We equip survey boats, and need a towed synthetic aperture sonar vehicle with the deck cradle that carries it between runs. It maps the seabed on both sides and fills in the strip below. The boat supplies power and takes the data through the tow cable. The vehicle has to hold its depth and attitude by itself, because blurred images mean a second run.

We fit each vehicle to one customer's boat. Decks differ, so the cradle must be separate from the vehicle and bolt down by its own base. It must soften the deck's shocks. If the data link or the controller fails, the vehicle must steer upward unaided. Everything works in salt water, is stored in the sun, and is serviced with hand tools.

This is a premium product. Image quality and safe recovery come before price, but any tooling has to be paid for by a small yearly number.

| Item | Target or limit |
|---|---|
| Yearly volume | 12 |
| Water depth | 300 m |
| Towing speed | 4 to 10 knots |
| Downward force at 10 knots, besides its own weight | 1600 N |
| Receiving array, each side | three modules of 600 x 70 mm in one straight line |
| Length / width | at most 3.2 m / 1.35 m |
| Mass in air | at most 230 kg; 370 kg with cradle |
| Supply | 375 V DC; 1540 W including the deck equipment |
| Tow cable | 11 mm, armoured, two fibres; leads from straight up to 70 degrees forward |
| Snatch on the cable | 3 g |
| Deck fixing | M16 screws |

---

**What the sea and the cable ask**

I aim at 200 kg. A 3 g snatch is then 200 x 9.81 x 3 = 5.9 kN, so the tow point is designed for 6 kN. At 10 knots the water's dynamic pressure is 13.6 kPa. A tail fin of 0.035 m² hard over, at a lift coefficient of 0.82, carries 390 N. At 300 m the pressure is 30 bar, and I test at 45.

**A wet hull with two dry housings**

A dry hull is the obvious choice. But 1910 mm of mid body, 318 in diameter, displaces 152 litres and lifts 156 kg. That cancels most of the weight that takes the vehicle down, and ballast to restore it would break the 230 kg limit. So the hull floods, and the power and signal electronics stay dry in two tubes.

Each tube is 6061 aluminium, 540 long, 160 outside and 140 inside, turned down to 152 between its supports. The 6 mm wall sees 4.5 MPa x 76 / 6 = 57 MPa on test. As a long tube it buckles at about 69,000 / 3.64 x (6/73)³ = 10.5 MPa, or 105 bar. Each cap has two O-rings of 3.53 cord in a 2.75 gap, a squeeze of 22%.

The tubes set the hull's size. Measured along an array's axis, 86 mm reaches the tube's side, 29 takes stubs and plugs, 10 the array's beam and 28 the module. That makes 153, under a hull of 159 radius.

**Keeping the arrays straight**

Modules fixed to the outer shell would move with it in sun and cold water. Instead each flank has a 10 x 120 aluminium beam, screwed to six frame rings and both end rings. Two dowels place each module, one in a hole and one in a slot. The arrays look 10 degrees down. Two lower-frequency projectors and a multibeam sounder cover the strip below.

The HDPE fairing round the modules would bend the beam if it were clamped all along. It is fixed at its middle and slides 4.5 mm on shoulder screws elsewhere. Its ends move 4.4 in 30 K. Black HDPE can warm by more in the sun, so the slots and end gaps must be lengthened.

**Pulling it down**

Weight alone would need 1600 / 9.81 = 163 kg more in water, far over the limit. A fixed wing of 1200 x 365 does it with a lift coefficient of 1600 / (13,600 x 0.438) = 0.27. That takes about 4 degrees: 3 are built in, and the hull's pitch adds the rest.

At the wing bolts the outer half bends the spars by 202 N m. Even alone, and through its bolt hole, the solid 40 x 20 front spar would see 129 MPa. The rear spar, web and trailing edge are one extrusion, because the deck straps pull on that edge. The routed ABS halves are welded only to each other, and slide on the metal as they grow.

**The tow joint**

A stainless fork turns on a 20 mm pin through a lug, between stops at 20 degrees aft and 80 forward. The pin bends by 3000 N x 12.35 mm = 37 N m, or 47 MPa. With the cable at 56 degrees, the worst angle, the lug's two rear M10 screws take about 3.9 kN each. The lug stands on a 15 mm strongback, with its rear face 8 mm ahead of a frame ring.

Balance costs mass. About 30 kg of stainless discs in the nose bring the centre of mass to 17 behind the pin and 176 below it, so in air the vehicle hangs 5.5 degrees tail down. Foam in the fore body offsets only about a fifth of the discs' weight in water, and the fins must hold the trim that is left.

**Four fins and their drives**

Fins set as an X all work in pitch and in yaw: 4 x 0.71 = 2.8 fins' worth in each, against two for an upright cross. They are sintered nylon, hollow and flooded.

A drive on each fin shaft would be simplest, but there is only 98 mm from axis to shell there, and four drives 101 long would meet. They stand on the tail ring instead, from 46 to 147 mm radius, and work the fins by links 283 long.

- Needed: if the centre of pressure wanders 14 mm, 390 N gives 5.5 N m. Friction in the bushes adds about 3.8, making 9.3.
- Given: 0.1 N m x 100 x 1.6 x 0.7 = 11 N m, rated at 10, with 25 at peak. The margin is thin on a guessed 14 mm, so the torque is to be measured under tow. The reducer is rated at 7.8 and sees 10 / 1.6 = 6.3 in steady work. Peaks exceed that rating and must stay short.
- Shaft: 390 N x 119 mm = 46 N m at the root of its flats, about 100 MPa in 316, half its yield; the sharp corner there needs a radius.
- Bearings: peak torque puts 625 N in the link at mid travel, but up to 780 at the ends. The lower output bearing then sees 2.4 kN, about its static rating. The driver's current should be cut back there.

The drives are full of oil, kept 0.3 bar above the sea by a compensator, so their seals hold back almost nothing.

**Power, data and hoses**

The cable's core ends in a plug on the wing. An oil-filled junction box parts power from fibre. The fore housing holds the converters, power board and transmit boards; the aft one holds computer, switch, digitiser, autopilot and fin drivers. Harnesses lie in lined notches behind the beams. Clear oil lines run from the compensator to each drive. Four zinc anodes protect the frame, and the large stainless plates are painted to spare them.

If the link fails, the autopilot sets the fins to climb. If the autopilot fails, each driver does so by itself. Their supply is cut a second later: brakes must be added, unless friction is shown to hold the fins.

**Made a dozen at a time**

Laminate shells would be stiffer, but every shape needs a mould. Nose, tail and fins are sintered nylon, and the skins are ABS bent hot over a form. They need slots under most of their screws, because they grow more than the frame. Frame plates are laser-cut 6061, and end rings and drive housings are machined. Only rails and wing edge need dies of their own.

**The cradle**

Three saddles carry the hull. A frame ring stands over each of the rear two, and the nose ring's skirt over the front one, so the 5 mm skin never carries the load alone. One strap crosses the hull just behind the nose, and two cross the wing. At 3.5 kN each of these two bends the wing by 5.4 kN x 190 mm = 1.0 kN m, five times what the water does. The front spar alone would yield, so the help of rear spar and wing saddle must be worked out, or the straps moved inward, before the wing is proof-loaded on deck. Ten wire-rope mounts stand between tray and base. Rigid feet would be cheaper, but pass every shock on.

**Building and servicing it**

Rings and rails come first, then the closed and tested housings from above, then bridges, strongback, nose ring and tail. Arrays, foam, skins, fins and wing follow. The tail tip comes off to reach the tiller bolts. There is no hatch: a housing comes out only after the wing, back skins, foam block, strongback and bridges. That keeps the frame stiff and takes only hand tools, but you have yet to say whether it suits you.

**Check against the brief**

- Volume, 12 a year: no moulds; the dies are not costed, and must be for twelve a year.
- Depth: the tubes hold by calculation; the whole vehicle is to be pressure-tested.
- Speed: to be tested. At 4 knots I expect about 5 degrees of fin to hold the trim.
- Downward force: to be tested, as it relies on hull pitch.
- Array: met, 3 x 600 in line on each side.
- Size: met, 2.90 m by 1.20 m, within 3.2 by 1.35.
- Mass: met on estimate, 204 kg of 230, and about 335 of 370 with cradle; to be weighed.
- Supply: the converters give 500 + 800 = 1300 W at most; losses and the deck's share are to be measured.
- Tow cable: met, the joint takes the 11 mm cable and lets it lead up to 80 degrees forward.
- Snatch: pin (47 of 205 MPa) and lug screws (3.9 of at least 12 kN) hold; the whole path is to be proof-loaded.
- Deck fixing: met, sixteen M16 screws.
- Salt water and sun: not yet met, as the fairings need longer slots and end gaps; corrosion and the other black parts' heat are still to be tried.
- Strip below, steady depth and attitude, climb on failure, shock: to be tested.

design.py (build123d, millimetres) builds the pieces and their assembly, and ends with product, the parts list, where each made piece names the folder of its shop programs. Its other words: bodies: what moves as one, the first standing still; joins: how the copies of a body hold; joints: a tree, each at 0 in the pose drawn; stops: copies that meet at the end of a range; loops: pins that close a linkage; couples: gears, screws, belts and cables; cables: drawn only; order: each copy with the way it comes from, and how far; show: about six seconds of the product at work; stands: false if it is held, hung or bolted down; mounted: what a wall, door or bench holds; hosted: borne by the machine named in part_of; part_of: the larger machine; yearly: how many are made in a year; spec: the ratings, loads, sizes and flows of such a product; drives: what moves each axis. Part 1 of 5:

FILE: design.py
"""Towed synthetic aperture sonar vehicle with an X tail, strapped into its deck cradle.

y runs aft from the nose face, x to port, z up. Heights are taken from the hull axis, and angles round the hull from port upward.
"""

from functools import cache
from math import cos, hypot, radians, sin, sqrt, tan

from build123d import *


# Hull
LENGTH, HULL_R, WALL = 2900, 159, 5
FRAME_R = HULL_R - WALL
SPIGOT_R, SPIGOT_LEAD = FRAME_R - 0.5, 1.5  # the sintered shells hold 0.3% of their size
AXIS_Z, DECK_BOLT_DEPTH = 490, 20  # hull axis above the deck; the deck bolts' tips are at z = 0
SEAM = 0.5
NOSE_END, MID_START, MID_END, TAIL_START, TIP_START = 380, 405, 2315, 2335, 2694
MID_LENGTH = MID_END - MID_START
NOSE_CURVE = [(80, 0), (116, 0), (HULL_R, 66), (HULL_R, 195)]  # Bezier points: radius, y
NOSE_WINDOW, NOSE_WINDOW_AT = (52, 88, 17), (-37, 11)  # width, height, corner; x, z
SOUNDER_WINDOW, SOUNDER_Y = (264, 170, 22), 265  # round the hull, along it, corner
TAIL_SHOULDER, TAIL_ARC, TAIL_ANGLE = 2432, 555, 24
TAIL_KNEE = TAIL_SHOULDER + TAIL_ARC * sin(radians(TAIL_ANGLE))
NOSE_SCREW_Y, TAIL_SCREW_Y, SHELL_SCREWS = 370, 2347, 12
CARRIER_SCREW_Y, TIP_SCREW_Y = 2682, 2714
DRAIN_Y, DRAIN_SLOT, DRAIN_ANGLES, TAIL_VENT_D, TAIL_VENT_ANGLES, TIP_DRAIN_Y, TIP_END_HOLE = 2400, (70, 20), (255, 270, 285), 12, (80, 100), 2735, 5
BACK_SEAM, BELLY_SEAM = 1540, 1340
SKIN_SCREW_YS = (558, 766, 974, 1236, 1445, 1652, 1860, 2068, 2276)
SKIN_FIXED_YS, SLIDE, SKIN_GAP = (974, 1860), 1, 1.2  # a skin is fixed at one row of screws, and slides 0.9 under the others in 30 K of sun
TOW_SLOT, TOW_SLOT_START = 45, 945  # half width
SADDLE_EDGE = [(70, 1080), (104, 1098), (140, 1138), (162, 1205), (146, 1320), (96, 1410), (0, 1452)]  # round the hull from the top, y
GAP_ANGLE, GAP_Y, GAP_WINDOW = -49.5, 550, (46, 140, 8)
LOG_Y, LOG_D, LOG_PROUD = 2245, 88, 20  # Doppler log

# Frame
RING_YS, RING_T = (720, 1130, 1540, 1950), 20
RAIL_ANGLES, RAIL_W, RAIL_H = (26, 154, 245, 295), 25, 20
END_RING_T, END_WEB, END_POCKET_R = 45, 15, 130
SKIRT_L, SKIRT_T, SKIRT_X, TAIL_RECESS, RAIL_BOSS_R, POCKET_CORNER = 35, 14, 96, (146, 24), 16, 10.5  # the nose ring's skirt; radius and depth of the tail ring's recess
LEDGE_Z, POST_X, POST_Z = 20, 102, 70
BRIDGE_TOP, BRIDGE_X, BRIDGE_LUG, BRIDGE_SCREW_X = 95, 84, 25, 92.5
CABLE_WAY, WAY_LINING, HARNESS_D = (14, 26, 5), 2, 107  # notch behind each array beam: depth, width, corner; the harness' distance from the axis
STRONGBACK_W, STRONGBACK_T, STRONGBACK_SCREW_X, STRONGBACK_END = 144, 15, 58, 18
STRONGBACK_TOP = BRIDGE_TOP + STRONGBACK_T
FOAM_LENGTH, FOAM_X, FOAM_Z, FOAM_SCREW_X, FOAM_SEAT_Z, FOAM_OVERHANG = 338, 113, 62, 78, 118, 60
FLOAT_Y, FLOAT_LENGTH, FLOAT_R, FLOAT_X, FLOAT_TOP, FLOAT_SEAT, FLOAT_TUNNEL = 225, 146, 150, 145, 98, 75, ((186, 9), (158, 56))  # the tunnel's widths and heights
ANODE_Z, ANODE_D, ANODE_L = -136, 30, 60
SHELF_T, NOSE_SHELF_Z, NAVIGATOR_SHELF_Z, LOG_SHELF_Z = 12, -44, -76, 0  # middle planes
SHELF_W, SHELF_LENGTH, SHELF_PITCH, SHELF_UNIT_Y = 130, 165, 28, 95
NOSE_SHELF_FRONT, NOSE_SHELF_W, NOSE_SHELF_T, NOSE_SHELF_PITCH, SOUNDER_STUB_X = 30, 224, 20, 80, 30
STAY_T, STAY_FROM, STAY_TOP, STAY_END, STAY_SCREW_YS, STAY_SCREW_Z = 20, 300, 62, 24, (315, 348), 52
TRIM_R, TRIM_T, TRIM_COUNT, TRIM_BACK, TRIM_TOP, TRIM_SCREW_X = 121, 20, 5, 150, 112, 88
CABLE_HOLE_R, CABLE_HOLE_D, EARTH_AT = 111, 34, (80, -100)

# Arrays
FLANK_TILT, FLANK_HALF_ANGLE = 10, 26.5
FLANKS = (-FLANK_TILT, 180 + FLANK_TILT)
BEAM_D, BEAM_T, BEAM_W, BEAM_SCREW_T = 115, 10, 120, 45
BEAM_POST, TAIL_POST_L, END_SCREW_T, END_SCREW_IN = (18, 20), 25, 50, 15  # each end of a beam is screwed to two posts of an end ring
FAIRING_W, FAIRING_FACE, FAIRING_T, FAIRING_BEVEL, FAIRING_BORE = 136, 104, 28, 30, 12.2
FAIRING_FIXED_Y, FAIRING_SLIDE_YS, FAIRING_SCREW_T = 1360, (440, 900, 1820, 2280), 44
FAIRING_SLIDE, FAIRING_PLAY, FAIRING_SLOTS = 4.5, 3, (6.5, 11)  # on the beam its ends grow 4.4 in 30 K of sun, and shrink 2.7 in cold water
MODULE_L, MODULE_W, MODULE_YS, MODULE_SCREWS = 600, 70, (799, 1399, 1999), (440, 44)
DOWEL_HOLE, DOWEL_SLOT, DOWEL_DEPTH = 6.04, 7.5, 9  # a hole places each receive module, and a slot lines it up
TRANSMITTER_L, TRANSMITTER_Y = 76, 459
STUB, STUB_D, STUB_HOLE, PLUG_ARM = 24, 18, 24, 20  # the cable stubs behind the transducers; a plug passes their holes
GAP_R, GAP_SIZE, BRACKET_T, BRACKET_LEG = 128, (130, 38, 25), 3, 34

# Wing
SPAN, CHORD, WING_T, WING_EDGE, INCIDENCE = 1200, 365, 60, 3, 3
WING_Y, WING_Z = 1085, 149  # leading edge
NOTCH_W, NOTCH_DEPTH = 84, 36
SPAR_YS, SPAR_W, SPAR_T, SPAR_LENGTH, SPAR_PLAY = (125, 255), 40, 20, 1140, 0.2
WING_POCKETS = ((60, 70, 14), (190, 70, 16))  # middle, width, depth
EDGE_FROM, EDGE_SPAN, EDGE_WEB, EDGE_WALL, EDGE_PLAY = 330, 1160, 8, 4, 2  # the trailing edge, the web and the hollow rear spar are one extrusion
WING_POST_D, WING_POSTS = 12, [(170 * (k - 2.5), 302) for k in range(6)]
WING_BOLT_X, JUMPER_Y, JUMPER_HOLE = 50, 203, 30
SLEEVE_D, SLEEVE_BORE, SLEEVE_LENGTH, SLEEVE_HOLE, WASHER_D, WASHER_T = 16, 11, 78, 16.5, 20, 2
CAP_PLATE, CAP_T = (136, 75, 300), 4  # width, from, to
HOOD = [(172, 29, 68), (205, 28, 59), (250, 28, 42), (300, 28, 31), (380, 27, 21), (445, 22, 10)]  # y, half width, top
HOOD_INSIDE, HOOD_FLOOR = [(171, 25, 64), (205, 24, 55), (222, 22, 48)], 31.5
RECEPTACLE_AT, RECEPTACLE_D, CLIP_W, TOW_PLUG_END = (164, 44), 20, 12, 56  # y and z of the clip that holds the tow cable's disconnect

# Tow joint
TOW_Y, TOW_Z, TOW_RANGE, TOW_PIN_D = 1078, 182, (-20, 80), 20
FORK_D, FORK_W, FORK_T, FORK_TOP, FORK_SLOT, FORK_SLOT_TOP = 54, 50, 44, 78, 20.4, 68
SOCKET_D, SOCKET_TOP, RESTRICTOR_TOP, TOW_CABLE_D, TOW_CABLE_TOP = 42, 120, 300, 11, 530
FORK_HOLE_D, FORK_HOLE_Z = 5.5, 40
BIGHT_X, BIGHT_Y, BIGHT_R = 64, 66, 24  # the core's slack bight on the wing, from the pin: its reach to port, its middle, its bends
SOCKET_THREAD, SOCKET_FROM, SOCKET_SEAT, CORE_WAY_D = 36, 80, 106, 20  # M36 x 1.5
SOCKET_FLATS, SOCKET_NECK, LOCK_Z, LOCK_LENGTH = 36, (33.8, 9), 101, 6  # spanner flats; the neck above the thread, and the M5 screw that locks it
POTTING_D, POTTING_NECK, POTTING_TO, SOCKET_NOSE = 28, 13, 139, [(15, SOCKET_TOP), (12, 150)]
LUG_FRONT, LUG_BACK, LUG_TONGUE, LUG_SCREWS = 48, 34, 17, (14, (-34, 18))

# Fins and their drives
FIN_ANGLES, FIN_Y, FIN_RANGE, FIN_TIP_R = (45, 135, 225, 315), 2675, 20, 352
FIN_ROOT, FIN_TIP, FIN_GAP = (45, 152, 26, 35), (132, 18, 33), 3  # (radius,) chord, thickness, lead of the shaft
FIN_WALL, FIN_CORE, FIN_RIB_X, FIN_VENT = 3.5, 32, 46, (5, 12)  # the solid core round the tang; the vent's diameter and its place behind the shaft
SHAFT_D, SHAFT_FROM, TANG_D, TANG_T, TANG_FROM, TANG_TO, FIN_SCREW_RS = 20, 9, 19.5, 13, 101, 215, (135, 190)
BUSH_OD, BUSH_FLANGE, INNER_BUSH_L, OUTER_BUSH_L = 23, 1.5, 16.5, 21.5
SHAFT_NOSE, COLLAR_D, TILLER_LEAD = (3.5, 6), 22, 1
CARRIER_FRONT, CARRIER_FLOOR, CARRIER_BACK, CARRIER_R = 2657, 2700, 2724, 100
CARRIER_HUB, CARRIER_FLAT, CARRIER_POCKET_R, CARRIER_RECESS, STRUT_R, STRUT_D = 30, 66, 74, (63, 16), 84, 16
LEVER_R, LEVER_T, CRANK, TILLER, TILLER_HUB_R, TILLER_FLAT, TILLER_BOLT_R = 31.7, 12, 25, 40, 15, 13, 54
CRANK_HUB_R, STOP_R, STOP_ANGLE, LINK_T, LINK_W, LINK_R = 14.5, 26.5, 68, 8, 12, 22.4
SHOULDER_D, SHOULDER_L = 8, 10  # ISO 7379, M6
DRIVE_R, DRIVE_W, DRIVE_CORNER, TIE, PORT_PAD = 46, 64, 6, 26, 5
TAIL_FACE = MID_END + END_RING_T
DRIVE_Y = TAIL_FACE + DRIVE_W / 2
LINK_LENGTH = hypot(FIN_Y - DRIVE_Y, TILLER - CRANK)
# Heights in the actuator, from its output face
SEAL_TOP, BEARING_Z, CHAMBER_Z, UPPER_BEARING_Z, BEARING_W = 5, 6.5, 14, 21, 7
FLEX_Z, SPLINE_Z, PILOT_Z, GEAR_TOP = 29, 47.5, 58, 61
STATOR_Z, REAR_BEARING_Z, PORT_Z, MOTOR_TOP, DRIVE_TOP = 70, 83, 85, 95, 101
DRIVE_SCREWS, OIL_PORT_Z, SEAL_R, GEAR_PILOT, CAP_PILOT = (22, (8, 36)), 18.5, 28.5, 52, 42
SPLINE_PCD, FLEX_PCD, RATIO = 44, 17, 100
SEAL_SEAT, OUTPUT_SEAT, UPPER_SEAT, ROTOR_SEAT, STATOR_SEAT = 24, 28.02, 37.02, 16.02, 40.05  # outer rings and stator slip in, on retaining compound
WAVE_WASHER, BLEED_X = (12.8, 15.6, 0.2, 0.9), -16  # bore, outside, sheet, working height
GALLERY_R, GALLERY_D = 22.3, 2.5  # oil and the encoder's lead pass the upper bearing and the reducer here
STATOR_H, INNER_SOCKET, INNER_SOCKET_AT = 12.8, (5, 9, 5), (16, 120)  # two sockets on the stator's end: radius, angle from the port

# Pressure housings and junction box
HOUSING_YS, HOUSING_Z, HOUSING_OD, HOUSING_ID, HOUSING_LENGTH = (695, 1515), -35, 160, 140, 540
WAIST_D, WAIST_FROM, WAIST_TO, WAIST_RAMP = 152, 45, 415, 12  # between the two frame rings that hold the tube
SEAL_BORE, PISTON, CAP_FLANGE, CAP_RECESS_D, CAP_FLOOR, CAP_PCD = 141, 24, 15, 120, 5, 151
CORD, GROOVE_D, GROOVE_W, GROOVE_ZS = 3.53, 135.5, 4.8, (-7, -16)
SEAL_LEAD = (1.2, 3.3)  # opens to 143.4, for O-rings of 142.5 outside
PORT_PCD, PORT_THREAD, PORT_LENGTH, PLUG_END = 90, 12.7, 12.7, 48  # 1/2-20 UNF bulkhead connectors
PORT_ANGLES, VENT_Y = (30, 90, 150, 210, 270, 330), 20
CAP_WAYS = ((30, 90, 150, 210, 330), (90, 210, 270), PORT_ANGLES, PORT_ANGLES)  # the ports in use on each cap, as seen from ahead
LINER_T, SEAT_R = 3, 82.6
CHASSIS_W, CHASSIS_LENGTH, CHASSIS_T, CHASSIS_TAB, CHASSIS_DROP = 119.6, 448, 3, 52, 29
CHASSIS_NECK, CHASSIS_EARTH = 14, (48, 426)
DISC_D, DISC_T, DISC_THREAD, DISC_PLUG_END = 139.2, 10, 20, 30  # M20 x 1.5 sockets
BAYS, BOARD_W, BOARD_L, SMALL_BOARD_L, SMALL_BOARD_SHIFT = (92, 224, 356), 104, 128, 62, 33
BOARD_HOLE_X, BOARD_HOLE_IN, BOARD_T, STANDOFF = 46, 7, 1.6, 8
SOCKETS = {  # on the boards, from their middles
    "Power board": {"24 V in": (-24, -48), "48 V in": (28, -48), "transmit": (26, 4), "sensors": (4, -50), "drives": (-22, 50), "link": (26, 50)},
    "Transmit board": {"supply": (24, 52), "control": (-22, 52), "projector": (15, -52), "gap filler": (-27, -52)},
    "Autopilot board": {"supply": (-22, -52), "computer": (14, -52), "navigator": (31, -52), "drivers": (0, 52), "log": (-28, 52), "oil": (28, 52)},
    "Fin driver board": {"supply": (34, 24), "bus": (-34, 24), "motor": (8, -23), "feedback": (-26, -24)},
}
UNIT_SIZE, UNIT_SCREWS = (80, 120, 44), (60, 90)
BOX_Y, BOX_SIZE, BOX_WALL, BOX_TOP, BOX_INLET_Y, BOX_PORT_Z, LID_T = 1332, (110, 140, 50), 14, 18, 1290, 33, 6
GASKET_T, GASKET_GAP, TRAY_Y, BOX_SIDE_Y, BOX_EARTH, LID_BLEEDS = 2, 1.6, 14, 22, (-28, -40), [(32, 46), (-32, -46)]

# Fittings on the nose and the back
WELL_W, WELL_FROM, WELL_TO, DECK_Z, DECK_T, WELL_LEDGE = 116, 85, 350, 128, 5, 12
CLAMP_FOOT_X, CLAMP_FOOT_T = 39, 8
GUARD_X, GUARD_D, GUARD_BEND, GUARD_FRONT, GUARD_BACK, GUARD_RISE, GUARD_SLOPE = 38, 12, 30, 144, 336, 198, 23
GUARD_HEEL, GUARD_BARS = 20, (25, 125)  # down the sloping part
BEACON_TIP, BEACON_TILT, BEACON_D, BEACON_HEAD, BEACON_BODY_D, BEACON_LENGTH, BEACON_CLAMP_AT = (148, 197), 22, 62, 100, 54, 195, 128
FLASHER_Y, CAMERA_Y = 114, 2270
BLOCK_FROM, BLOCK_TO, BLOCK_W, BLOCK_TOP, BLOCK_FLOOR = 356, 462, 90, 208, 182

# Cradle
TRAY_W, TRAY_FROM, TRAY_TO, TRAY_TOP, TRAY_T = 636, 332, 2344, -207, 6
CHANNEL_H, CHANNEL_W, CHANNEL_T = 100, 45, 6
CHANNEL_Z = TRAY_TOP - TRAY_T - CHANNEL_H
BOLT_LINE = 24  # in from the tray's edge
BASE_W, BASE_FROM, BASE_TO, BASE_T, BASE_CORNER = 660, 285, 2390, 20, 60
BASE_TOP = BASE_T - AXIS_Z
DECK_BOLTS, BASE_SCREW = ((235, 45), (150, 45), (135, 205)), (225, 188)  # x, and in from the plate's end
MOUNT_YS, MOUNT_BAR, MOUNT_TOP_BAR, MOUNT_W, ROPE_D = (585, 1120, 1660, 2150), (230, 26, 26), (290, 26, 36), 190, 14
MOUNT_LOOP_XS, MOUNT_BOLT_XS, MOUNT_THREAD = (14, 33, 52), (35, 77, 129), 16
TRAY_SCREW_PITCH, CORNER_IN, CORNER_PLATE = 145, 46, 66  # the screws next to a mitre stand so far from the tray's corner
RATING_PLATE, RATING_SCREWS = (105, 52, 1), (95, 42)
SADDLE_YS, CORE_T, CHEEK_T, SADDLE_X, SADDLE_TOP, EAR = (415, 1040, 1740), 20, 6, 312, -98, (330, -101, 22)
SADDLE_T = CORE_T + 2 * CHEEK_T
SADDLE_SCREW_XS, MEMBER_LENGTH, FOOT_THREAD = (115, 232), TRAY_W - 2 * CHANNEL_W - 2, 26
PAD_T, PAD_ARC, PAD_SCREW_ANGLE, PAD_SINK = 6, 76, 30, 1.5
STRAP_W, STRAP_T, WING_STRAP_X, STRAP_EYE, EYE_D = 50, 2, 240, (34, -88), 11  # eye: off the saddle's face, z
SHACKLE, SHACKLE_LEG, RATCHET_L, RATCHET_W = 100, 12, 98, 66
LUG_JAW, EAR_JAW = CORE_T + 1, SADDLE_T + 1
LASHING_Y, LASHING_TURN, LASHING_BODY, LASHING_BAIL, LASHING_WIRE = 545, 30, (48, 30), (108, 76), 9
STRAP_LUG_ZS, KNEE_L, KNEE_POST, KNEE_FOOT, KNEE_SCREW_YS = (-118, -160), 130, 33, 34, (16, 115)
LUG_ANGLE, LUG_ANGLE_Z, ANGLE_HOLE, ANGLE_PITCH, ANGLE_LUG_HOLE = (40, 4, 70), -150, 30, 22, 20  # leg, wall, length

# Metric screws: pitch, clearance hole, socket head diameter, key
SCREWS = {3: (0.5, 3.4, 5.5, 2.5), 4: (0.7, 4.5, 7, 3), 5: (0.8, 5.5, 8.5, 4), 6: (1, 6.6, 10, 5), 8: (1.25, 9, 13, 6), 10: (1.5, 11, 16, 8), 16: (2, 17.5, 24, 14)}
TAP_DRILL = {3: 2.5, 4: 3.3, 5: 4.2, 6: 5, 8: 6.8, 10: 8.5, PORT_THREAD: 11.45, 20: 18.5, SOCKET_THREAD: 34.5}
INSERTS = {4: (5.6, 8), 5: (6.4, 9.5)}  # heat-set inserts: hole, length
LEAD_IN = 0.4
FLUSH = 0.4  # a countersunk head lies this far under a curved face
BOTH = (1, -1)
UP = (Align.CENTER, Align.CENTER, Align.MIN)
DOWN = (Align.CENTER, Align.CENTER, Align.MAX)


# Frames


def frame(at, z, x=(1, 0, 0)):
    return Plane(origin=at, x_dir=x, z_dir=z).location


def fore(x, y, z):
    return frame((x, y, z), (0, -1, 0))


def aft(x, y, z):
    return frame((x, y, z), (0, 1, 0), (-1, 0, 0))


def down(x, y, z):
    return frame((x, y, z), (0, 0, -1))


def polar(r, angle):
    return r * cos(radians(angle)), r * sin(radians(angle))


def radial(angle, r, y, side=0):
    """z points out of the hull at that angle, x aft."""
    c, s = polar(1, angle)
    return frame((r * c - side * s, y, r * s + side * c), (c, 0, s), (0, 1, 0))


def round_hull(count, first=0):
    return [first + k * 360 / count for k in range(count)]


def tail_radius(y, under=0):
    """Radius of the tail's straight cone, or of a surface so far under it."""
    a = radians(TAIL_ANGLE)
    return HULL_R - TAIL_ARC * (1 - cos(a)) - (y - TAIL_KNEE) * tan(a) - under / cos(a)


def half_foil(f, thickness, edge):
    """Half thickness of a symmetric NACA section with a blunt trailing edge, at the fraction f of its chord."""
    return 5 * (thickness - 0.3 * edge) * (0.2969 * sqrt(f) - 0.126 * f - 0.3516 * f**2 + 0.2843 * f**3 - 0.1036 * f**4) + f * edge / 2


def foil(chord, thickness, edge):
    return [(f * chord, half_foil(f, thickness, edge)) for f in (0, 0.006, 0.025, 0.06, 0.12, 0.2, 0.3, 0.42, 0.56, 0.7, 0.85, 1)]


def fin_flank(r):
    """Half thickness of a fin over its shaft."""
    share = (r - FIN_ROOT[0]) / (FIN_TIP_R - FIN_ROOT[0])
    chord, thickness, lead = (a + share * (b - a) for a, b in zip(FIN_ROOT[1:], FIN_TIP))
    return half_foil(lead / chord, thickness, 2)


def grid(x, y):
    return [(a * x / 2, b * y / 2) for a in BOTH for b in BOTH]


def circle_of(pcd, count, first=0):
    return [polar(pcd / 2, a) for a in round_hull(count, first)]


def along(start, end, width):
    """Frame at start whose z points to end and whose x is the direction width."""
    return frame(start, Vector(end) - Vector(start), width)


# Where every copy stands. A screw's z axis points out of its hole.

VEHICLE = Pos(0, 0, AXIS_Z + DECK_BOLT_DEPTH)
FRAME_YS = (*RING_YS, *SADDLE_YS[1:])  # a ring without a bridge lies over the middle and the aft saddle, and the nose ring's skirt over the fore one
WING = Pos(0, WING_Y, WING_Z) * Rot(INCIDENCE, 0, 0)
WING_SEATS = [SLEEVE_LENGTH - (WING_Z - STRONGBACK_TOP) / cos(radians(INCIDENCE)) - y * tan(radians(INCIDENCE)) for y in SPAR_YS]
WING_CLAMPS = [WING * Pos(s * WING_BOLT_X, y, z) for y, z in zip(SPAR_YS, WING_SEATS) for s in BOTH]
TOW = Pos(0, TOW_Y, TOW_Z)
RECEPTACLE = WING * fore(0, *RECEPTACLE_AT)
FINS = [radial(a, 0, FIN_Y) for a in FIN_ANGLES]
DRIVES = [radial(a, DRIVE_R, DRIVE_Y) for a in FIN_ANGLES]
BEAMS = [radial(a, BEAM_D, 0) for a in FLANKS]
FLANK_DOWN = (-1, 1)  # the side of each beam that lies low
BEAM_SCREWS = [(y, s * t) for ys, t in ((FRAME_YS, BEAM_SCREW_T), ((MID_START + END_SCREW_IN, MID_END - END_SCREW_IN), END_SCREW_T)) for y in ys for s in BOTH]
BEAM_POSTS = [Rot(0, 0, a) * Pos(BEAM_D - BEAM_POST[0], s * END_SCREW_T) for a in FLANKS for s in BOTH]  # on an end ring's face
ANODES = [face(0, y + s * RING_T / 2, ANODE_Z) for y, (face, s) in zip(RING_YS, 2 * [(fore, -1), (aft, 1)])]
GAP_FRAMES = [radial(a, GAP_R, GAP_Y) for a in (GAP_ANGLE, 180 - GAP_ANGLE)]
CAPS = [end for y in HOUSING_YS for end in (fore(0, y, HOUSING_Z), aft(0, y + HOUSING_LENGTH, HOUSING_Z) * Rot(0, 0, 180))]
CHASSIS = [Pos(0, y + CAP_FLOOR, HOUSING_Z) for y in HOUSING_YS]
BOX = Pos(0, BOX_Y, BRIDGE_TOP)
BEACON = frame((0, *BEACON_TIP), (0, -cos(radians(BEACON_TILT)), sin(radians(BEACON_TILT))))
_, CLAMP_Y, CLAMP_Z = (BEACON * Pos(0, 0, -BEACON_CLAMP_AT)).position
NOSE_FLOOR = MID_START - END_WEB
TAIL_FLOOR = TAIL_FACE - END_WEB
NOSE_SHELF_TOP = NOSE_SHELF_Z + NOSE_SHELF_T / 2
SHELVES = [Pos(0, MID_START, NAVIGATOR_SHELF_Z), Pos(0, TAIL_FLOOR, LOG_SHELF_Z) * Rot(0, 0, 180)]
# The trim weights bring the centre of the vehicle's 204 kg to 17 behind the tow pin and 176 below it: in air it hangs 5.5 degrees tail down.
TRIM = fore(0, TRIM_BACK, 0)
STAY_XS = [s * (NOSE_SHELF_W - STAY_T) / 2 for s in BOTH]
SHELF_TOP_HOLES = circle_of(100, 4, 45)
NOSE_UNITS = {"Obstacle sonar": (NOSE_WINDOW_AT[0], 62), "Sound speed sensor": (55, 219), "Pressure sensor": (-56, 200), "Locator": (0, 205), "Sensor breakout": (0, 330)}
DECK_HOLES = [(s * (WELL_W - WELL_LEDGE) / 2, y) for y in (120, 215, 318) for s in BOTH]
CLAMP_EARS = BEACON * Pos(0, -BEACON_BODY_D / 2 - 9, -BEACON_CLAMP_AT) * Rot(0, 90, 0)
BOARD_Z = CHASSIS_T / 2 + STANDOFF
GUARD_TOP = Vector(0, GUARD_FRONT + GUARD_BEND * (1 + sin(radians(GUARD_SLOPE))), GUARD_RISE + GUARD_BEND * cos(radians(GUARD_SLOPE)))
GUARD_WAY = Vector(0, *polar(1, -GUARD_SLOPE))
TRAY_MIDDLE, TRAY_LENGTH = (TRAY_FROM + TRAY_TO) / 2, TRAY_TO - TRAY_FROM
TRAY_EDGES = [Pos(s * TRAY_W / 2, TRAY_MIDDLE, CHANNEL_Z) * Rot(0, 0, -90 * s) for s in BOTH] + [Pos(0, TRAY_FROM, CHANNEL_Z) * Rot(0, 0, 180), Pos(0, TRAY_TO, CHANNEL_Z)]
SIDE_MOUNTS = [(MOUNT_YS[k] - MOUNT_YS[3 - k]) / 2 for k in range(4)]
MOUNTS = [edge * Pos(x, -BOLT_LINE, BASE_TOP - CHANNEL_Z) for edge, xs in zip(TRAY_EDGES, (SIDE_MOUNTS, SIDE_MOUNTS, [0], [0])) for x in xs]
EDGE_ENDS = [length / 2 - CORNER_IN for length in (TRAY_LENGTH, TRAY_LENGTH, TRAY_W, TRAY_W)]
TRAY_SCREW_XS = 2 * [[k * TRAY_SCREW_PITCH for k in range(-6, 7)]] + 2 * [[k * EDGE_ENDS[2] / 2 for k in (-1, 0, 1)]]
TRAY_SCREWS = [edge * Pos(x, -BOLT_LINE, CHANNEL_H + TRAY_T) for edge, end, xs in zip(TRAY_EDGES, EDGE_ENDS, TRAY_SCREW_XS) for x in (-end, *xs, end)]
BASE_ENDS = [Pos(0, BASE_FROM, BASE_TOP) * Rot(0, 0, 180), Pos(0, BASE_TO, BASE_TOP)]  # y points outward
RATING = TRAY_EDGES[1] * aft(0, CHANNEL_T - CHANNEL_W, CHANNEL_H / 2)
LASHINGS = [Pos(s * (TRAY_W / 2 - BOLT_LINE), LASHING_Y, TRAY_TOP) * Rot(0, 0, s * (90 - LASHING_TURN) - 90) for s in BOTH]
SADDLES = [fore(0, y + CORE_T / 2, 0) for y in SADDLE_YS]
CHEEKS = [side for y in SADDLE_YS for side in (fore(0, y - CORE_T / 2, 0), aft(0, y + CORE_T / 2, 0))]
CHEEK_HOLES = [(-302, -192), (-302, -150), (-181, -128), (-181, -192), (-70, -197), (150, -168), (205, -192), (290, -192)]
# The middle saddle has its lugs in front and knees behind; the aft one has its lugs behind. These frames stand on the saddles' faces, and y points into the saddle.
LUG_FACES = [Pos(s * WING_STRAP_X, y + side * SADDLE_T / 2, 0) * Rot(0, 0, 90 + 90 * side) for y, side in zip(SADDLE_YS[1:], (-1, 1)) for s in BOTH]
KNEE_FACES = [p * Pos(0, SADDLE_T, 0) * Rot(0, 0, 180) for p in LUG_FACES[:2]]
KNEE_FEET = [fore(x, TRAY_TOP, CORE_T / 2) for x in KNEE_SCREW_YS]  # on a knee or an aft lug
ON_EDGE = frame((CORE_T / 2, 0, 0), (-1, 0, 0), (0, -1, 0))  # of a plate that stands out from such a face: x outward, y up
LUG_ANGLES = [p * frame((s * CORE_T / 2, 0, LUG_ANGLE_Z), (0, 0, -s), (s, 0, 0)) for p in LUG_FACES for s in BOTH]
ANGLE_HOLES = [(s * WING_STRAP_X + side * (CORE_T / 2 + ANGLE_HOLE), LUG_ANGLE_Z + k * ANGLE_PITCH) for s in BOTH for side in BOTH for k in (-1, 0, 1)]
STRAP_ON = [(WING * Pos(0, y, z)).position for y, z in foil(CHORD, WING_T, WING_EDGE)[1:]]
STRAP_EYES = [(p * Pos(0, -STRAP_EYE[0], STRAP_EYE[1])).position for p in LUG_FACES]
# Each strap has a shackle at one end and its ratchet at the other; z runs from the bolt along the strap.
WING_ANCHORS = [along(eye, Vector(eye.X, on.Y, on.Z), (1, 0, 0)) for eye, on in zip(STRAP_EYES, 2 * STRAP_ON[:1] + 2 * STRAP_ON[-1:])]
NOSE_ANCHORS = [along((s * EAR[0], SADDLE_YS[0], EAR[1]), (s * BLOCK_W / 2, SADDLE_YS[0], BLOCK_FLOOR), (0, 1, 0)) for s in BOTH]
RATCHET_AXES = [p * Rot(0, 90 * s, 0) for p, s in zip((*WING_ANCHORS[2:], NOSE_ANCHORS[1]), (1, -1, -1))]


def board_holes(length):
    return grid(2 * BOARD_HOLE_X, length - 2 * BOARD_HOLE_IN)


def cap_port(cap, angle):
    """The far caps stand on their heads."""
    return CAPS[cap] * Pos(*polar(PORT_PCD / 2, angle * (-1) ** cap), CAP_FLANGE)


BOARDS = {
    "Power board": [CHASSIS[0] * Pos(0, BAYS[2], BOARD_Z)],
    "Transmit board": [CHASSIS[0] * Pos(0, y, BOARD_Z) for y in BAYS[:2]],
    "Autopilot board": [CHASSIS[1] * Pos(0, BAYS[0], BOARD_Z)],
    "Fin driver board": [CHASSIS[1] * Pos(0, y + s * SMALL_BOARD_SHIFT, BOARD_Z) for y in BAYS[1:] for s in (-1, 1)],
}
BOARD_FEET = [p * Pos(x, y) for name, places in BOARDS.items() for p in places for x, y in board_holes(SMALL_BOARD_L if name == "Fin driver board" else BOARD_L)]
UNITS = dict(zip(("Capacitor bank", "Converter 24 V", "Converter 48 V", "Fibre switch", "Digitiser", "Computer"), (c * Pos(0, y, -CHASSIS_T / 2) for c in CHASSIS for y in BAYS)))
CAP_PORTS = [cap_port(k, angle) for k, ways in enumerate(CAP_WAYS) for angle in ways]
SPARE_PORTS = [cap_port(k, angle) for k, ways in enumerate(CAP_WAYS) for angle in PORT_ANGLES if angle not in ways]
VENTS = [cap * Pos(0, VENT_Y, CAP_FLANGE) for cap in CAPS]
DISCS = [c * aft(0, CHASSIS_LENGTH, 0) for c in CHASSIS]
DISC_PORTS = [disc * Pos(*polar(PORT_PCD / 2, -angle), DISC_T) for disc, ways in zip(DISCS, CAP_WAYS[1::2]) for angle in ways]  # half a turn from the far caps' ports
DRIVE_PORTS = [d * Pos(DRIVE_W / 2 + PORT_PAD, 0, PORT_Z) * Rot(0, 90, 0) for d in DRIVES]
BOX_PORTS = [Pos(0, BOX_INLET_Y, BRIDGE_TOP), fore(0, BOX_Y - BOX_SIZE[1] / 2, BRIDGE_TOP - BOX_PORT_Z), aft(0, BOX_Y + BOX_SIZE[1] / 2, BRIDGE_TOP - BOX_PORT_Z)]
BOX_SIDES = [BOX * frame((s * BOX_SIZE[0] / 2, BOX_SIDE_Y, -z), (s, 0, 0), (0, -1, 0)) for s, z in zip(BOTH, (BOX_PORT_Z, BOX_TOP / 2))]  # the compensator's port; the earth screw goes into the solid top
INNER_SOCKETS = [Rot(0, 0, s * INNER_SOCKET_AT[1]) * Pos(INNER_SOCKET_AT[0], 0, STATOR_Z + STATOR_H) for s in BOTH]  # for the phases, and for the sensors
LID = BOX * down(0, 0, -BOX_SIZE[2] - GASKET_GAP)
LID_HOLES = [(s * (BOX_SIZE[0] - BOX_WALL) / 2, k * (BOX_SIZE[1] - BOX_WALL) / 2) for s in BOTH for k in (-1, 0, 1)]
LINK_EYES = [p for d, f in zip(DRIVES, FINS) for p in (d * Pos(0, CRANK, LEVER_R - DRIVE_R), f * Pos(0, TILLER, LEVER_R))]
RAIL_ENDS = [polar(FRAME_R - RAIL_H / 2, a) for a in RAIL_ANGLES]
STRUTS = circle_of(2 * STRUT_R, 4)
CHASSIS_HOLES, TERMINAL_T, TERMINAL_L = [(s * 16, -19) for s in BOTH], 0.8, 16
# Earth: in the power housing's far cap, under its chassis and in the junction box; then outside each cap and the box; then on the frame rings that these are bonded to
EARTHS = [CAPS[1] * frame((*CHASSIS_HOLES[0], -CAP_FLOOR), (0, 0, -1), (-1, 0, 0)), CHASSIS[0] * frame((*CHASSIS_EARTH, -CHASSIS_T / 2), (0, 0, -1), (-1, 0, 0)), BOX * down(*BOX_EARTH, -BOX_TOP),
          *(cap * Pos(0, 0, CAP_FLANGE) for cap in CAPS), BOX_SIDES[1],
          *(Pos(x, 0, EARTH_AT[1] - ANODE_Z) * p * Rot(0, 0, 90) for x, p in (*((EARTH_AT[0], p) for p in ANODES), (-EARTH_AT[0], ANODES[1])))]


def on_cone(angle, y):
    return radial(angle, tail_radius(y), y) * Rot(0, TAIL_ANGLE, 0) * Pos(0, 0, -FLUSH)


def in_drives(*places):
    return [d * p for d in DRIVES for p in places]


PLACES = {
    # frame
    "Frame ring": [fore(0, y + RING_T / 2, 0) for y in FRAME_YS],
    "Ring bridge": [fore(0, y + RING_T / 2, 0) for y in RING_YS],
    "Rail": [radial(a, 0, MID_START) for a in RAIL_ANGLES],
    "Nose ring": [fore(0, MID_START, 0)],
    "Tail ring": [aft(0, MID_END, 0)],
    "Strongback": [Pos(0, 0, BRIDGE_TOP)],
    "Rail screw": [radial(a, FRAME_R - FLUSH, y) for a in RAIL_ANGLES for y in FRAME_YS],
    "End ring screw": [fore(x, MID_START - END_RING_T, z) for x, z in RAIL_ENDS] + [aft(x, TAIL_FACE, z) for x, z in RAIL_ENDS],
    "Bridge screw": [Pos(s * BRIDGE_SCREW_X, y, LEDGE_Z + BRIDGE_LUG) for y in RING_YS for s in BOTH],
    "Strongback screw": [Pos(s * STRONGBACK_SCREW_X, y, STRONGBACK_TOP) for y in RING_YS[:3] for s in BOTH],
    "Edge grommet": [b * Pos(y, 0, 0) for y in FRAME_YS for b in BEAMS],
    "Grommet": [aft(x, TAIL_FLOOR, z) for x, z in circle_of(2 * CABLE_HOLE_R, 4)],
    "Anode": ANODES,
    "Anode screw": [p * Pos(0, 0, ANODE_L) for p in ANODES],
    "Buoyancy block": [Pos(0, RING_YS[0], 0) * Rot(0, 0, 180)],
    "Foam screw": [Pos(s * FOAM_SCREW_X, RING_YS[0], FOAM_SEAT_Z) for s in BOTH],
    # skin
    "Nose": [aft(0, 0, 0)],
    "Tail cone": [aft(0, TAIL_START, 0)],
    "Tail tip": [aft(0, TIP_START, 0)],
    "Fore back skin": [Pos(0, MID_START + SKIN_GAP, 0)],
    "Aft back skin": [Pos(0, BACK_SEAM + SKIN_GAP, 0)],
    "Fore belly skin": [Pos(0, MID_START + SKIN_GAP, 0) * Rot(0, 180, 0)],
    "Aft belly skin": [Pos(0, BELLY_SEAM + SKIN_GAP, 0) * Rot(0, 180, 0)],
    "Skin screw": [radial(a, HULL_R - FLUSH, y) for a in RAIL_ANGLES for y in SKIN_SCREW_YS],
    "Nose screw": [radial(a, HULL_R - FLUSH, NOSE_SCREW_Y) for a in round_hull(SHELL_SCREWS)],
    "Tail screw": [radial(a, HULL_R - FLUSH, TAIL_SCREW_Y) for a in round_hull(SHELL_SCREWS)],
    "Carrier screw": [on_cone(a, CARRIER_SCREW_Y) for a in round_hull(8, 22.5)],
    "Tip screw": [on_cone(a, TIP_SCREW_Y) for a in round_hull(4)],
    # arrays
    "Array beam": [b * Pos(MID_START, 0) for b in BEAMS],
    "Array fairing": [b * Pos(MID_START, 0, BEAM_T) for b in BEAMS],
    "Receive module": [b * Pos(y, 0, BEAM_T) for b in BEAMS for y in MODULE_YS],
    "Transmitter": [b * Pos(TRANSMITTER_Y, 0, BEAM_T) for b in BEAMS],
    "Module plug": [b * Pos(y, 0, BEAM_T - STUB) for b in BEAMS for y in MODULE_YS],
    "Module dowel": [b * Pos(y + s * 200, 0, 2) for b in BEAMS for y in MODULE_YS for s in BOTH],
    "Module screw": [b * down(*at, 0) for b in BEAMS for at in [*((y + u, t) for y in MODULE_YS for u, t in grid(*MODULE_SCREWS)), (TRANSMITTER_Y - 28, 0), (TRANSMITTER_Y + 28, 0)]],
    "Beam screw": [b * Pos(y, t, BEAM_T) for b in BEAMS for y, t in BEAM_SCREWS],
    "Fairing screw": [b * Pos(FAIRING_FIXED_Y, s * FAIRING_SCREW_T, BEAM_T + FAIRING_T - FAIRING_BORE) for b in BEAMS for s in BOTH],
    "Slide screw": [b * Pos(y, s * FAIRING_SCREW_T, BEAM_T) for b in BEAMS for y in FAIRING_SLIDE_YS for s in BOTH],
    "Gap bracket": [b * Pos(GAP_Y, 0) * Rot(0, 0, 90 + 90 * low) for b, low in zip(BEAMS, FLANK_DOWN)],
    "Gap filler": GAP_FRAMES,
    "Bracket screw": [b * down(GAP_Y + s * 48, low * 44, -BRACKET_T) for b, low in zip(BEAMS, FLANK_DOWN) for s in BOTH],
    "Gap filler screw": [g * down(s * 32, 0, -BRACKET_T) for g in GAP_FRAMES for s in BOTH],
    # wing and tow joint
    "Wing half": [WING * Rot(0, 180, 0), WING],
    "Wing spar": [WING * Pos(0, SPAR_YS[0])],
    "Wing edge": [WING],
    "Wing saddle": [Location()],
    "Wing cap": [WING],
    "Wing sleeve": WING_CLAMPS,
    "Wing washer": WING_CLAMPS,
    "Wing bolt": [p * Pos(0, 0, WASHER_T) for p in WING_CLAMPS],
    "Tow lug": [TOW],
    "Lug screw": [down(s * LUG_SCREWS[0], TOW_Y + y, BRIDGE_TOP) for y in LUG_SCREWS[1] for s in BOTH],
    "Tow bush": [TOW * Rot(0, 90 * s, 0) * Pos(0, 0, LUG_TONGUE / 2) for s in BOTH],
    "Tow fork": [TOW],
    "Tow socket": [TOW],
    "Socket lock screw": [TOW * aft(0, SOCKET_D / 2, LOCK_Z)],
    "Tow pin": [TOW * Rot(0, 90, 0)],
    "Tow pin circlip": [TOW * Rot(0, 90, 0) * Pos(0, 0, -FORK_W / 2 - 1.35)],
    "Tow pin set screw": [TOW * fore((FORK_W + FORK_SLOT) / 4 - 1, -TOW_PIN_D / 2 - 10 + 0.02, 0)],
    "Tow cable": [TOW],
    "Bend restrictor": [TOW],
    "Ribbon fairing": [TOW],
    "Tow receptacle": [RECEPTACLE],
    "Tow plug": [RECEPTACLE],
    # tail
    "Fin": FINS,
    "Fin shaft": FINS,
    "Fin screw": [f * frame((0, fin_flank(r) - FLUSH, r), (0, 1, 0)) for f in FINS for r in FIN_SCREW_RS],
    "Inner fin bush": [f * Pos(0, 0, CARRIER_HUB) for f in FINS],
    "Outer fin bush": [f * down(0, 0, CARRIER_FLAT) for f in FINS],
    "Tiller": [f * Pos(0, 0, LEVER_R) for f in FINS],
    "Tiller bolt": [f * Pos(TILLER_FLAT - SHOULDER_L, 0, TILLER_BOLT_R) * Rot(0, 90, 0) for f in FINS],
    "Link": [d * frame((0, CRANK, LINK_R - DRIVE_R), (0, 0, 1), (FIN_Y - DRIVE_Y, TILLER - CRANK, 0)) for d in DRIVES],
    "Link bush": [p * Pos(0, 0, LINK_R + LINK_T - LEVER_R) for p in LINK_EYES],
    "Link pin": [p * down(0, 0, 0) for p in LINK_EYES],
    "Tail carrier": [aft(0, CARRIER_FRONT, 0)],
    "Tail strut": [aft(x, TAIL_FACE, z) for x, z in STRUTS],
    "Strut screw": [fore(x, TAIL_FLOOR, z) for x, z in STRUTS],
    # fin actuators
    "Gear housing": DRIVES,
    "Motor housing": in_drives(Pos(0, 0, GEAR_TOP)),
    "Actuator cap": in_drives(Pos(0, 0, MOTOR_TOP)),
    "Actuator O-ring": in_drives(Pos(0, 0, GEAR_TOP - 0.55), Pos(0, 0, MOTOR_TOP - 0.55)),
    "Tie screw": in_drives(*(Pos(x, y, DRIVE_TOP) for x, y in grid(2 * TIE, 2 * TIE))),
    "Actuator screw": in_drives(*(Pos(-DRIVE_W / 2 - END_WEB, s * DRIVE_SCREWS[0], z) * Rot(0, -90, 0) for z in DRIVE_SCREWS[1] for s in BOTH)),
    "Shaft seal": DRIVES,
    "Output bearing outer": in_drives(Pos(0, 0, BEARING_Z)),
    "Output bearing inner": in_drives(Pos(0, 0, BEARING_Z)),
    "Flange bearing outer": in_drives(Pos(0, 0, UPPER_BEARING_Z)),
    "Flange bearing inner": in_drives(Pos(0, 0, UPPER_BEARING_Z)),
    "Output shaft": DRIVES,
    "Encoder reader": in_drives(Pos(0, 0, CHAMBER_Z)),
    "Encoder ring": in_drives(Pos(0, 0, CHAMBER_Z + 3.5)),
    "Flexspline": in_drives(Pos(0, 0, SPLINE_Z)),
    "Circular spline": in_drives(Pos(0, 0, SPLINE_Z)),
    "Wave generator": in_drives(Pos(0, 0, SPLINE_Z)),
    "Clamp ring": in_drives(Pos(0, 0, FLEX_Z + 3)),
    "Flexspline screw": in_drives(*(Pos(x, y, FLEX_Z + 5) for x, y in circle_of(FLEX_PCD, 6))),
    "Spline screw": in_drives(*(Pos(x, y, SPLINE_Z + 6) for x, y in circle_of(SPLINE_PCD, 6, 30))),
    "Hub set screw": in_drives(frame((7, 0, SPLINE_Z + 8), (1, 0, 0), (0, 1, 0))),
    "Rotor shaft": in_drives(Pos(0, 0, SPLINE_Z)),
    "Rotor bearing outer": in_drives(Pos(0, 0, PILOT_Z + 1), Pos(0, 0, REAR_BEARING_Z)),
    "Rotor bearing inner": in_drives(Pos(0, 0, PILOT_Z + 1), Pos(0, 0, REAR_BEARING_Z)),
    "Wave washer": in_drives(Pos(0, 0, REAR_BEARING_Z + 5)),
    "Stator": in_drives(Pos(0, 0, STATOR_Z)),
    "Rotor": in_drives(Pos(0, 0, STATOR_Z)),
    "Inner socket": in_drives(*INNER_SOCKETS),
    "Inner plug": in_drives(*INNER_SOCKETS),
    "Crank": in_drives(Pos(0, 0, LEVER_R - DRIVE_R)),
    "Crank pin": in_drives(Pos(-14, 0, LEVER_R - DRIVE_R + LEVER_T / 2) * Rot(0, 90, 0)),
    "Stop screw": in_drives(*(down(*polar(STOP_R, 90 + s * STOP_ANGLE), 0) for s in BOTH)),
    "Oil nipple": in_drives(Pos(DRIVE_W / 2, 0, OIL_PORT_Z) * Rot(0, 90, 0)),
    "Bleed plug": in_drives(Pos(BLEED_X, 0, DRIVE_TOP)) + [LID * Pos(x, y, LID_T) for x, y in LID_BLEEDS],
    # pressure housings
    "Housing tube": [aft(0, y, HOUSING_Z) for y in HOUSING_YS],
    "Housing liner": [fore(0, y + RING_T / 2, HOUSING_Z) for y in RING_YS],
    "Housing cap": CAPS,
    "Cap O-ring": [cap * Pos(0, 0, z) for cap in CAPS for z in GROOVE_ZS],
    "Cap screw": [cap * Pos(x, y, CAP_FLANGE) for cap in CAPS for x, y in circle_of(CAP_PCD, 6)],
    "Cap connector": CAP_PORTS,
    "Connector": DRIVE_PORTS + BOX_PORTS,
    "Cable plug": CAP_PORTS + DRIVE_PORTS + BOX_PORTS,
    "Relief valve": VENTS[::2],
    "Port plug": SPARE_PORTS + VENTS[1::2],
    "Chassis": CHASSIS,
    "Chassis screw": [c * aft(x, CHASSIS_T, z) for c in CHASSIS for x, z in CHASSIS_HOLES],
    "Chassis disc": DISCS,
    "Disc screw": [c * fore(x, CHASSIS_LENGTH - CHASSIS_T, z) for c in CHASSIS for x, z in CHASSIS_HOLES],
    "Chassis socket": DISC_PORTS,
    "Chassis plug": DISC_PORTS,
    "Earth terminal": EARTHS,
    "Earth screw": [p * Pos(0, 0, TERMINAL_T) for p in EARTHS],
    "Earth nut": [EARTHS[1] * down(0, 0, -CHASSIS_T)],
    **BOARDS,
    "Standoff": [p * Pos(0, 0, -STANDOFF) for p in BOARD_FEET],
    "Board screw": [p * Pos(0, 0, BOARD_T) for p in BOARD_FEET],
    **{name: [p] for name, p in UNITS.items()},
    "Unit screw": [p * Pos(x, y, CHASSIS_T) for p in UNITS.values() for x, y in grid(*UNIT_SCREWS)],
    "Junction box": [BOX],
    "Splice tray": [BOX * down(0, TRAY_Y, -BOX_TOP)],
    "Splice tray screw": [BOX * down(s * 9, TRAY_Y, -BOX_TOP - 10) for s in BOTH],
    "Box gasket": [BOX * down(0, 0, (GASKET_T - GASKET_GAP) / 2 - BOX_SIZE[2])],  # squeezed by a fifth
    "Box lid": [LID],
    "Box compensator": BOX_SIDES[:1],
    "Lid screw": [BOX * down(x, y, -BOX_SIZE[2] - GASKET_GAP - LID_T) for x, y in LID_HOLES],
    "Box screw": [BOX * Pos(x, y, STRONGBACK_T) for x, y in grid(BOX_SIZE[0] - BOX_WALL, 90)],
    # sensors
    "Nose shelf": [Pos(0, NOSE_FLOOR, NOSE_SHELF_Z)],
    "Sensor shelf": SHELVES,
    "Nose shelf screw": [aft(k * NOSE_SHELF_PITCH, MID_START, NOSE_SHELF_Z) for k in (-1, 0, 1)],
    "Shelf screw": [p * fore(k * SHELF_PITCH, -END_WEB, 0) for p in SHELVES for k in (-1, 0, 1)],
    "Inertial navigator": [SHELVES[0] * Pos(0, SHELF_UNIT_Y, SHELF_T / 2)],
    "Oil compensator": [SHELVES[1] * Pos(0, SHELF_UNIT_Y, SHELF_T / 2)],
    "Upper unit screw": [p * down(x, SHELF_UNIT_Y + y, -SHELF_T / 2) for p in SHELVES for x, y in SHELF_TOP_HOLES],
    "Shelf stay": [frame((x - STAY_T / 2, 0, 0), (1, 0, 0), (0, 1, 0)) for x in STAY_XS],
    "Stay screw": [p for x in STAY_XS for p in (aft(x, MID_START, STAY_SCREW_Z), *(down(x, y, NOSE_SHELF_TOP - NOSE_SHELF_T) for y in STAY_SCREW_YS))],
    "Trim weight": [TRIM * Pos(0, 0, k * TRIM_T) for k in range(TRIM_COUNT)],
    "Trim screw": [TRIM * Pos(s * TRIM_SCREW_X, NOSE_SHELF_Z, TRIM_COUNT * TRIM_T) for s in BOTH],
    "Nose float": [Pos(0, FLOAT_Y, 0)],
    "Float screw": [Pos(x, FLOAT_Y, NOSE_SHELF_TOP + FLOAT_SEAT) for x in STAY_XS],
    "Doppler log": [SHELVES[1] * down(0, SHELF_UNIT_Y, -SHELF_T / 2)],
    "Log screw": [SHELVES[1] * down(x, SHELF_UNIT_Y + y, -SHELF_T / 2 - 8) for x, y in circle_of(110, 4)[::2]],
    **{name: [Pos(x, y, NOSE_SHELF_TOP)] for name, (x, y) in NOSE_UNITS.items()},
    "Nose unit screw": [down(x, y + s * 18, NOSE_SHELF_TOP - NOSE_SHELF_T) for x, y in NOSE_UNITS.values() for s in BOTH],
    "Multibeam sounder": [Pos(0, SOUNDER_Y, 0)],
    "Sounder screw": [Pos(x, SOUNDER_Y + y, NOSE_SHELF_TOP) for x, y in grid(172, 120)],
    # fittings on top
    "Nose deck": [Pos(0, 0, DECK_Z)],
    "Deck screw": [Pos(x, y, DECK_Z + DECK_T) for x, y in DECK_HOLES],

    "Deck insert": [Pos(x, y, DECK_Z) for x, y in DECK_HOLES],
    "Guard": [Pos(s * GUARD_X, 0, 0) for s in BOTH],
    "Guard bar": [Pos(GUARD_TOP + GUARD_WAY * s) * Rot(0, 90, 0) for s in GUARD_BARS],
    "Beacon": [BEACON],
    "Beacon face": [BEACON],
    "Beacon clamp": [Pos(0, CLAMP_Y, CLAMP_Z)],
    "Clamp foot screw": [down(s * CLAMP_FOOT_X, CLAMP_Y, DECK_Z - CLAMP_FOOT_T) for s in BOTH],
    "Clamp screw": [CLAMP_EARS * Pos(0, 0, 8)],
    "Clamp insert": [CLAMP_EARS * down(0, 0, -10)],
    "Flasher": [Pos(0, FLASHER_Y, DECK_Z + DECK_T)],
    "Docking block": [Location()],
    "Block screw": [Pos(s * 22, (NOSE_END + MID_START) / 2, BLOCK_FLOOR) for s in BOTH],
    "Camera": [Pos(0, CAMERA_Y, HULL_R)],
    # cradle
    "Base plate": [Pos(0, 0, -AXIS_Z)],
    "Deck bolt": [end * Pos(s * x, -y) for end in BASE_ENDS for x, y in DECK_BOLTS for s in BOTH],
    "Base screw": [end * Pos(s * BASE_SCREW[0], -BASE_SCREW[1]) for end in BASE_ENDS for s in BOTH],
    "Wire rope mount": MOUNTS,
    "Mount foot bolt": [m * Pos(s * (MOUNT_BAR[0] / 2 - 14), 0, MOUNT_BAR[2]) for m in MOUNTS for s in BOTH],
    "Mount bolt": [m * Pos(s * x, 0, CHANNEL_Z + CHANNEL_T - BASE_TOP) for m in MOUNTS for x in MOUNT_BOLT_XS for s in BOTH],
    "Side channel": TRAY_EDGES[:2],
    "End channel": TRAY_EDGES[2:],
    "Tray plate": [Pos(0, TRAY_MIDDLE, TRAY_TOP - TRAY_T)],
    "Tray screw": TRAY_SCREWS,
    "Tray nut": [p * down(0, 0, -TRAY_T - CHANNEL_T) for p in TRAY_SCREWS],
    "Corner plate": [edge * Pos(end + CORNER_IN, 0, -CHANNEL_T) * Rot(0, 0, 180) for edge, end in zip(TRAY_EDGES, EDGE_ENDS)],
    "Corner bolt": [edge * Pos(s * end, -BOLT_LINE, CHANNEL_T) for edge, end in zip(TRAY_EDGES, EDGE_ENDS) for s in BOTH],
    "Rating plate": [RATING],
    "Plate screw": [RATING * Pos(x, y, RATING_PLATE[2]) for x, y in grid(*RATING_SCREWS)],
    "Saddle core": SADDLES,
    "Saddle pad": [p * Rot(0, 0, 270 - PAD_ARC / 2) for p in SADDLES],
    "Pad screw": [radial(270 + k * PAD_SCREW_ANGLE, HULL_R + PAD_SINK, y) * down(0, 0, 0) for y in SADDLE_YS for k in (-1, 0, 1)],
    "Fore saddle cheek": CHEEKS[:2],
    "Saddle cheek": CHEEKS[2:4],
    "Aft saddle cheek": CHEEKS[4:],
    "Cheek screw": [c * Pos(x, z, CHEEK_T) for c in CHEEKS for x, z in CHEEK_HOLES],
    "Cross member": [down(0, y + SADDLE_T / 2, TRAY_TOP - TRAY_T) for y in SADDLE_YS],
    "Saddle screw": [down(s * x, y, TRAY_TOP - TRAY_T - CHANNEL_T) for y in SADDLE_YS for x in SADDLE_SCREW_XS for s in BOTH],
    "Strap lug": [p * ON_EDGE for p in LUG_FACES[:2]],
    "Saddle knee": [p * ON_EDGE for p in KNEE_FACES],
    "Aft lug": [p * ON_EDGE for p in LUG_FACES[2:]],
    "Knee screw": [p * down(0, -y, TRAY_TOP - TRAY_T - member) for p in KNEE_FACES + LUG_FACES[2:] for y, member in zip(KNEE_SCREW_YS, (CHANNEL_T, 0))],
    "Anchor screw": [p * fore(0, -KNEE_POST, z) for p in KNEE_FACES for z in STRAP_LUG_ZS],
    "Lug angle": LUG_ANGLES,
    "Angle screw": [p * fore(ANGLE_HOLE, -SADDLE_T, k * ANGLE_PITCH) for p in LUG_ANGLES for k in (-1, 0, 1)],
    "Angle nut": [p * aft(ANGLE_HOLE, LUG_ANGLE[1], k * ANGLE_PITCH) for p in LUG_ANGLES for k in (-1, 0, 1)],
    "Angle lug screw": [p * Pos(LUG_ANGLE[1], ANGLE_LUG_HOLE, s * ANGLE_PITCH) * Rot(0, 90, 0) for p in LUG_ANGLES for s in BOTH],
    "Lashing ring": LASHINGS,
    "Lashing bolt": [p * Pos(0, 0, LASHING_BODY[1]) for p in LASHINGS],
    "Lashing nut": [p * down(0, 0, -TRAY_T - CHANNEL_T) for p in LASHINGS],
    "Shackle": WING_ANCHORS[:2],
    "Shackle bolt": [p * Rot(0, 90, 0) * Pos(0, 0, LUG_JAW / 2 + SHACKLE_LEG) for p in WING_ANCHORS[:2]],
    "Ear shackle": NOSE_ANCHORS[:1],
    "Ear bolt": [NOSE_ANCHORS[0] * Rot(0, 90, 0) * Pos(0, 0, EAR_JAW / 2 + SHACKLE_LEG)],
    "Wing strap": [Pos(s * WING_STRAP_X, 0, 0) for s in BOTH],
    "Nose strap": [Pos(0, SADDLE_YS[0], 0)],
    "Ratchet": [p * Pos(0, 0, RATCHET_L) for p in WING_ANCHORS[2:]],
    "Nose ratchet": [NOSE_ANCHORS[1] * Pos(0, 0, RATCHET_L)],
    "Ratchet bolt": [p * Pos(0, 0, RATCHET_W / 2) for p in RATCHET_AXES],
    "Ratchet nut": [p * down(0, 0, -RATCHET_W / 2) for p in RATCHET_AXES],
}


def seen(piece, name, sunk=0, which=slice(None), copy=0):
    """The places of the copies of name, in the coordinates of a piece, sunk along their axes to the face that they enter."""
    return [PLACES[piece][copy].inverse() * p * Pos(0, 0, -sunk) for p in PLACES[name][which]]


# Features


def turned(outline):
    return Solid.revolve(Face(Wire.make_polygon([(r, 0, z) for r, z in outline])), 360, Axis.Z)


class Turned(BasePartObject):
    """A body of revolution about z through points (radius, z)."""

    def __init__(self, *outline, mode=Mode.ADD):
        super().__init__(Part() + turned(outline), mode=mode)


class Drilled(Turned):
    """A hole down from the face, with the drill's point if it is blind."""

    def __init__(self, d, depth, blind=False):
        super().__init__((0, 1.5), (d / 2, 1.5), (d / 2, -depth), (0, -depth - 0.3 * d * blind), mode=Mode.SUBTRACT)
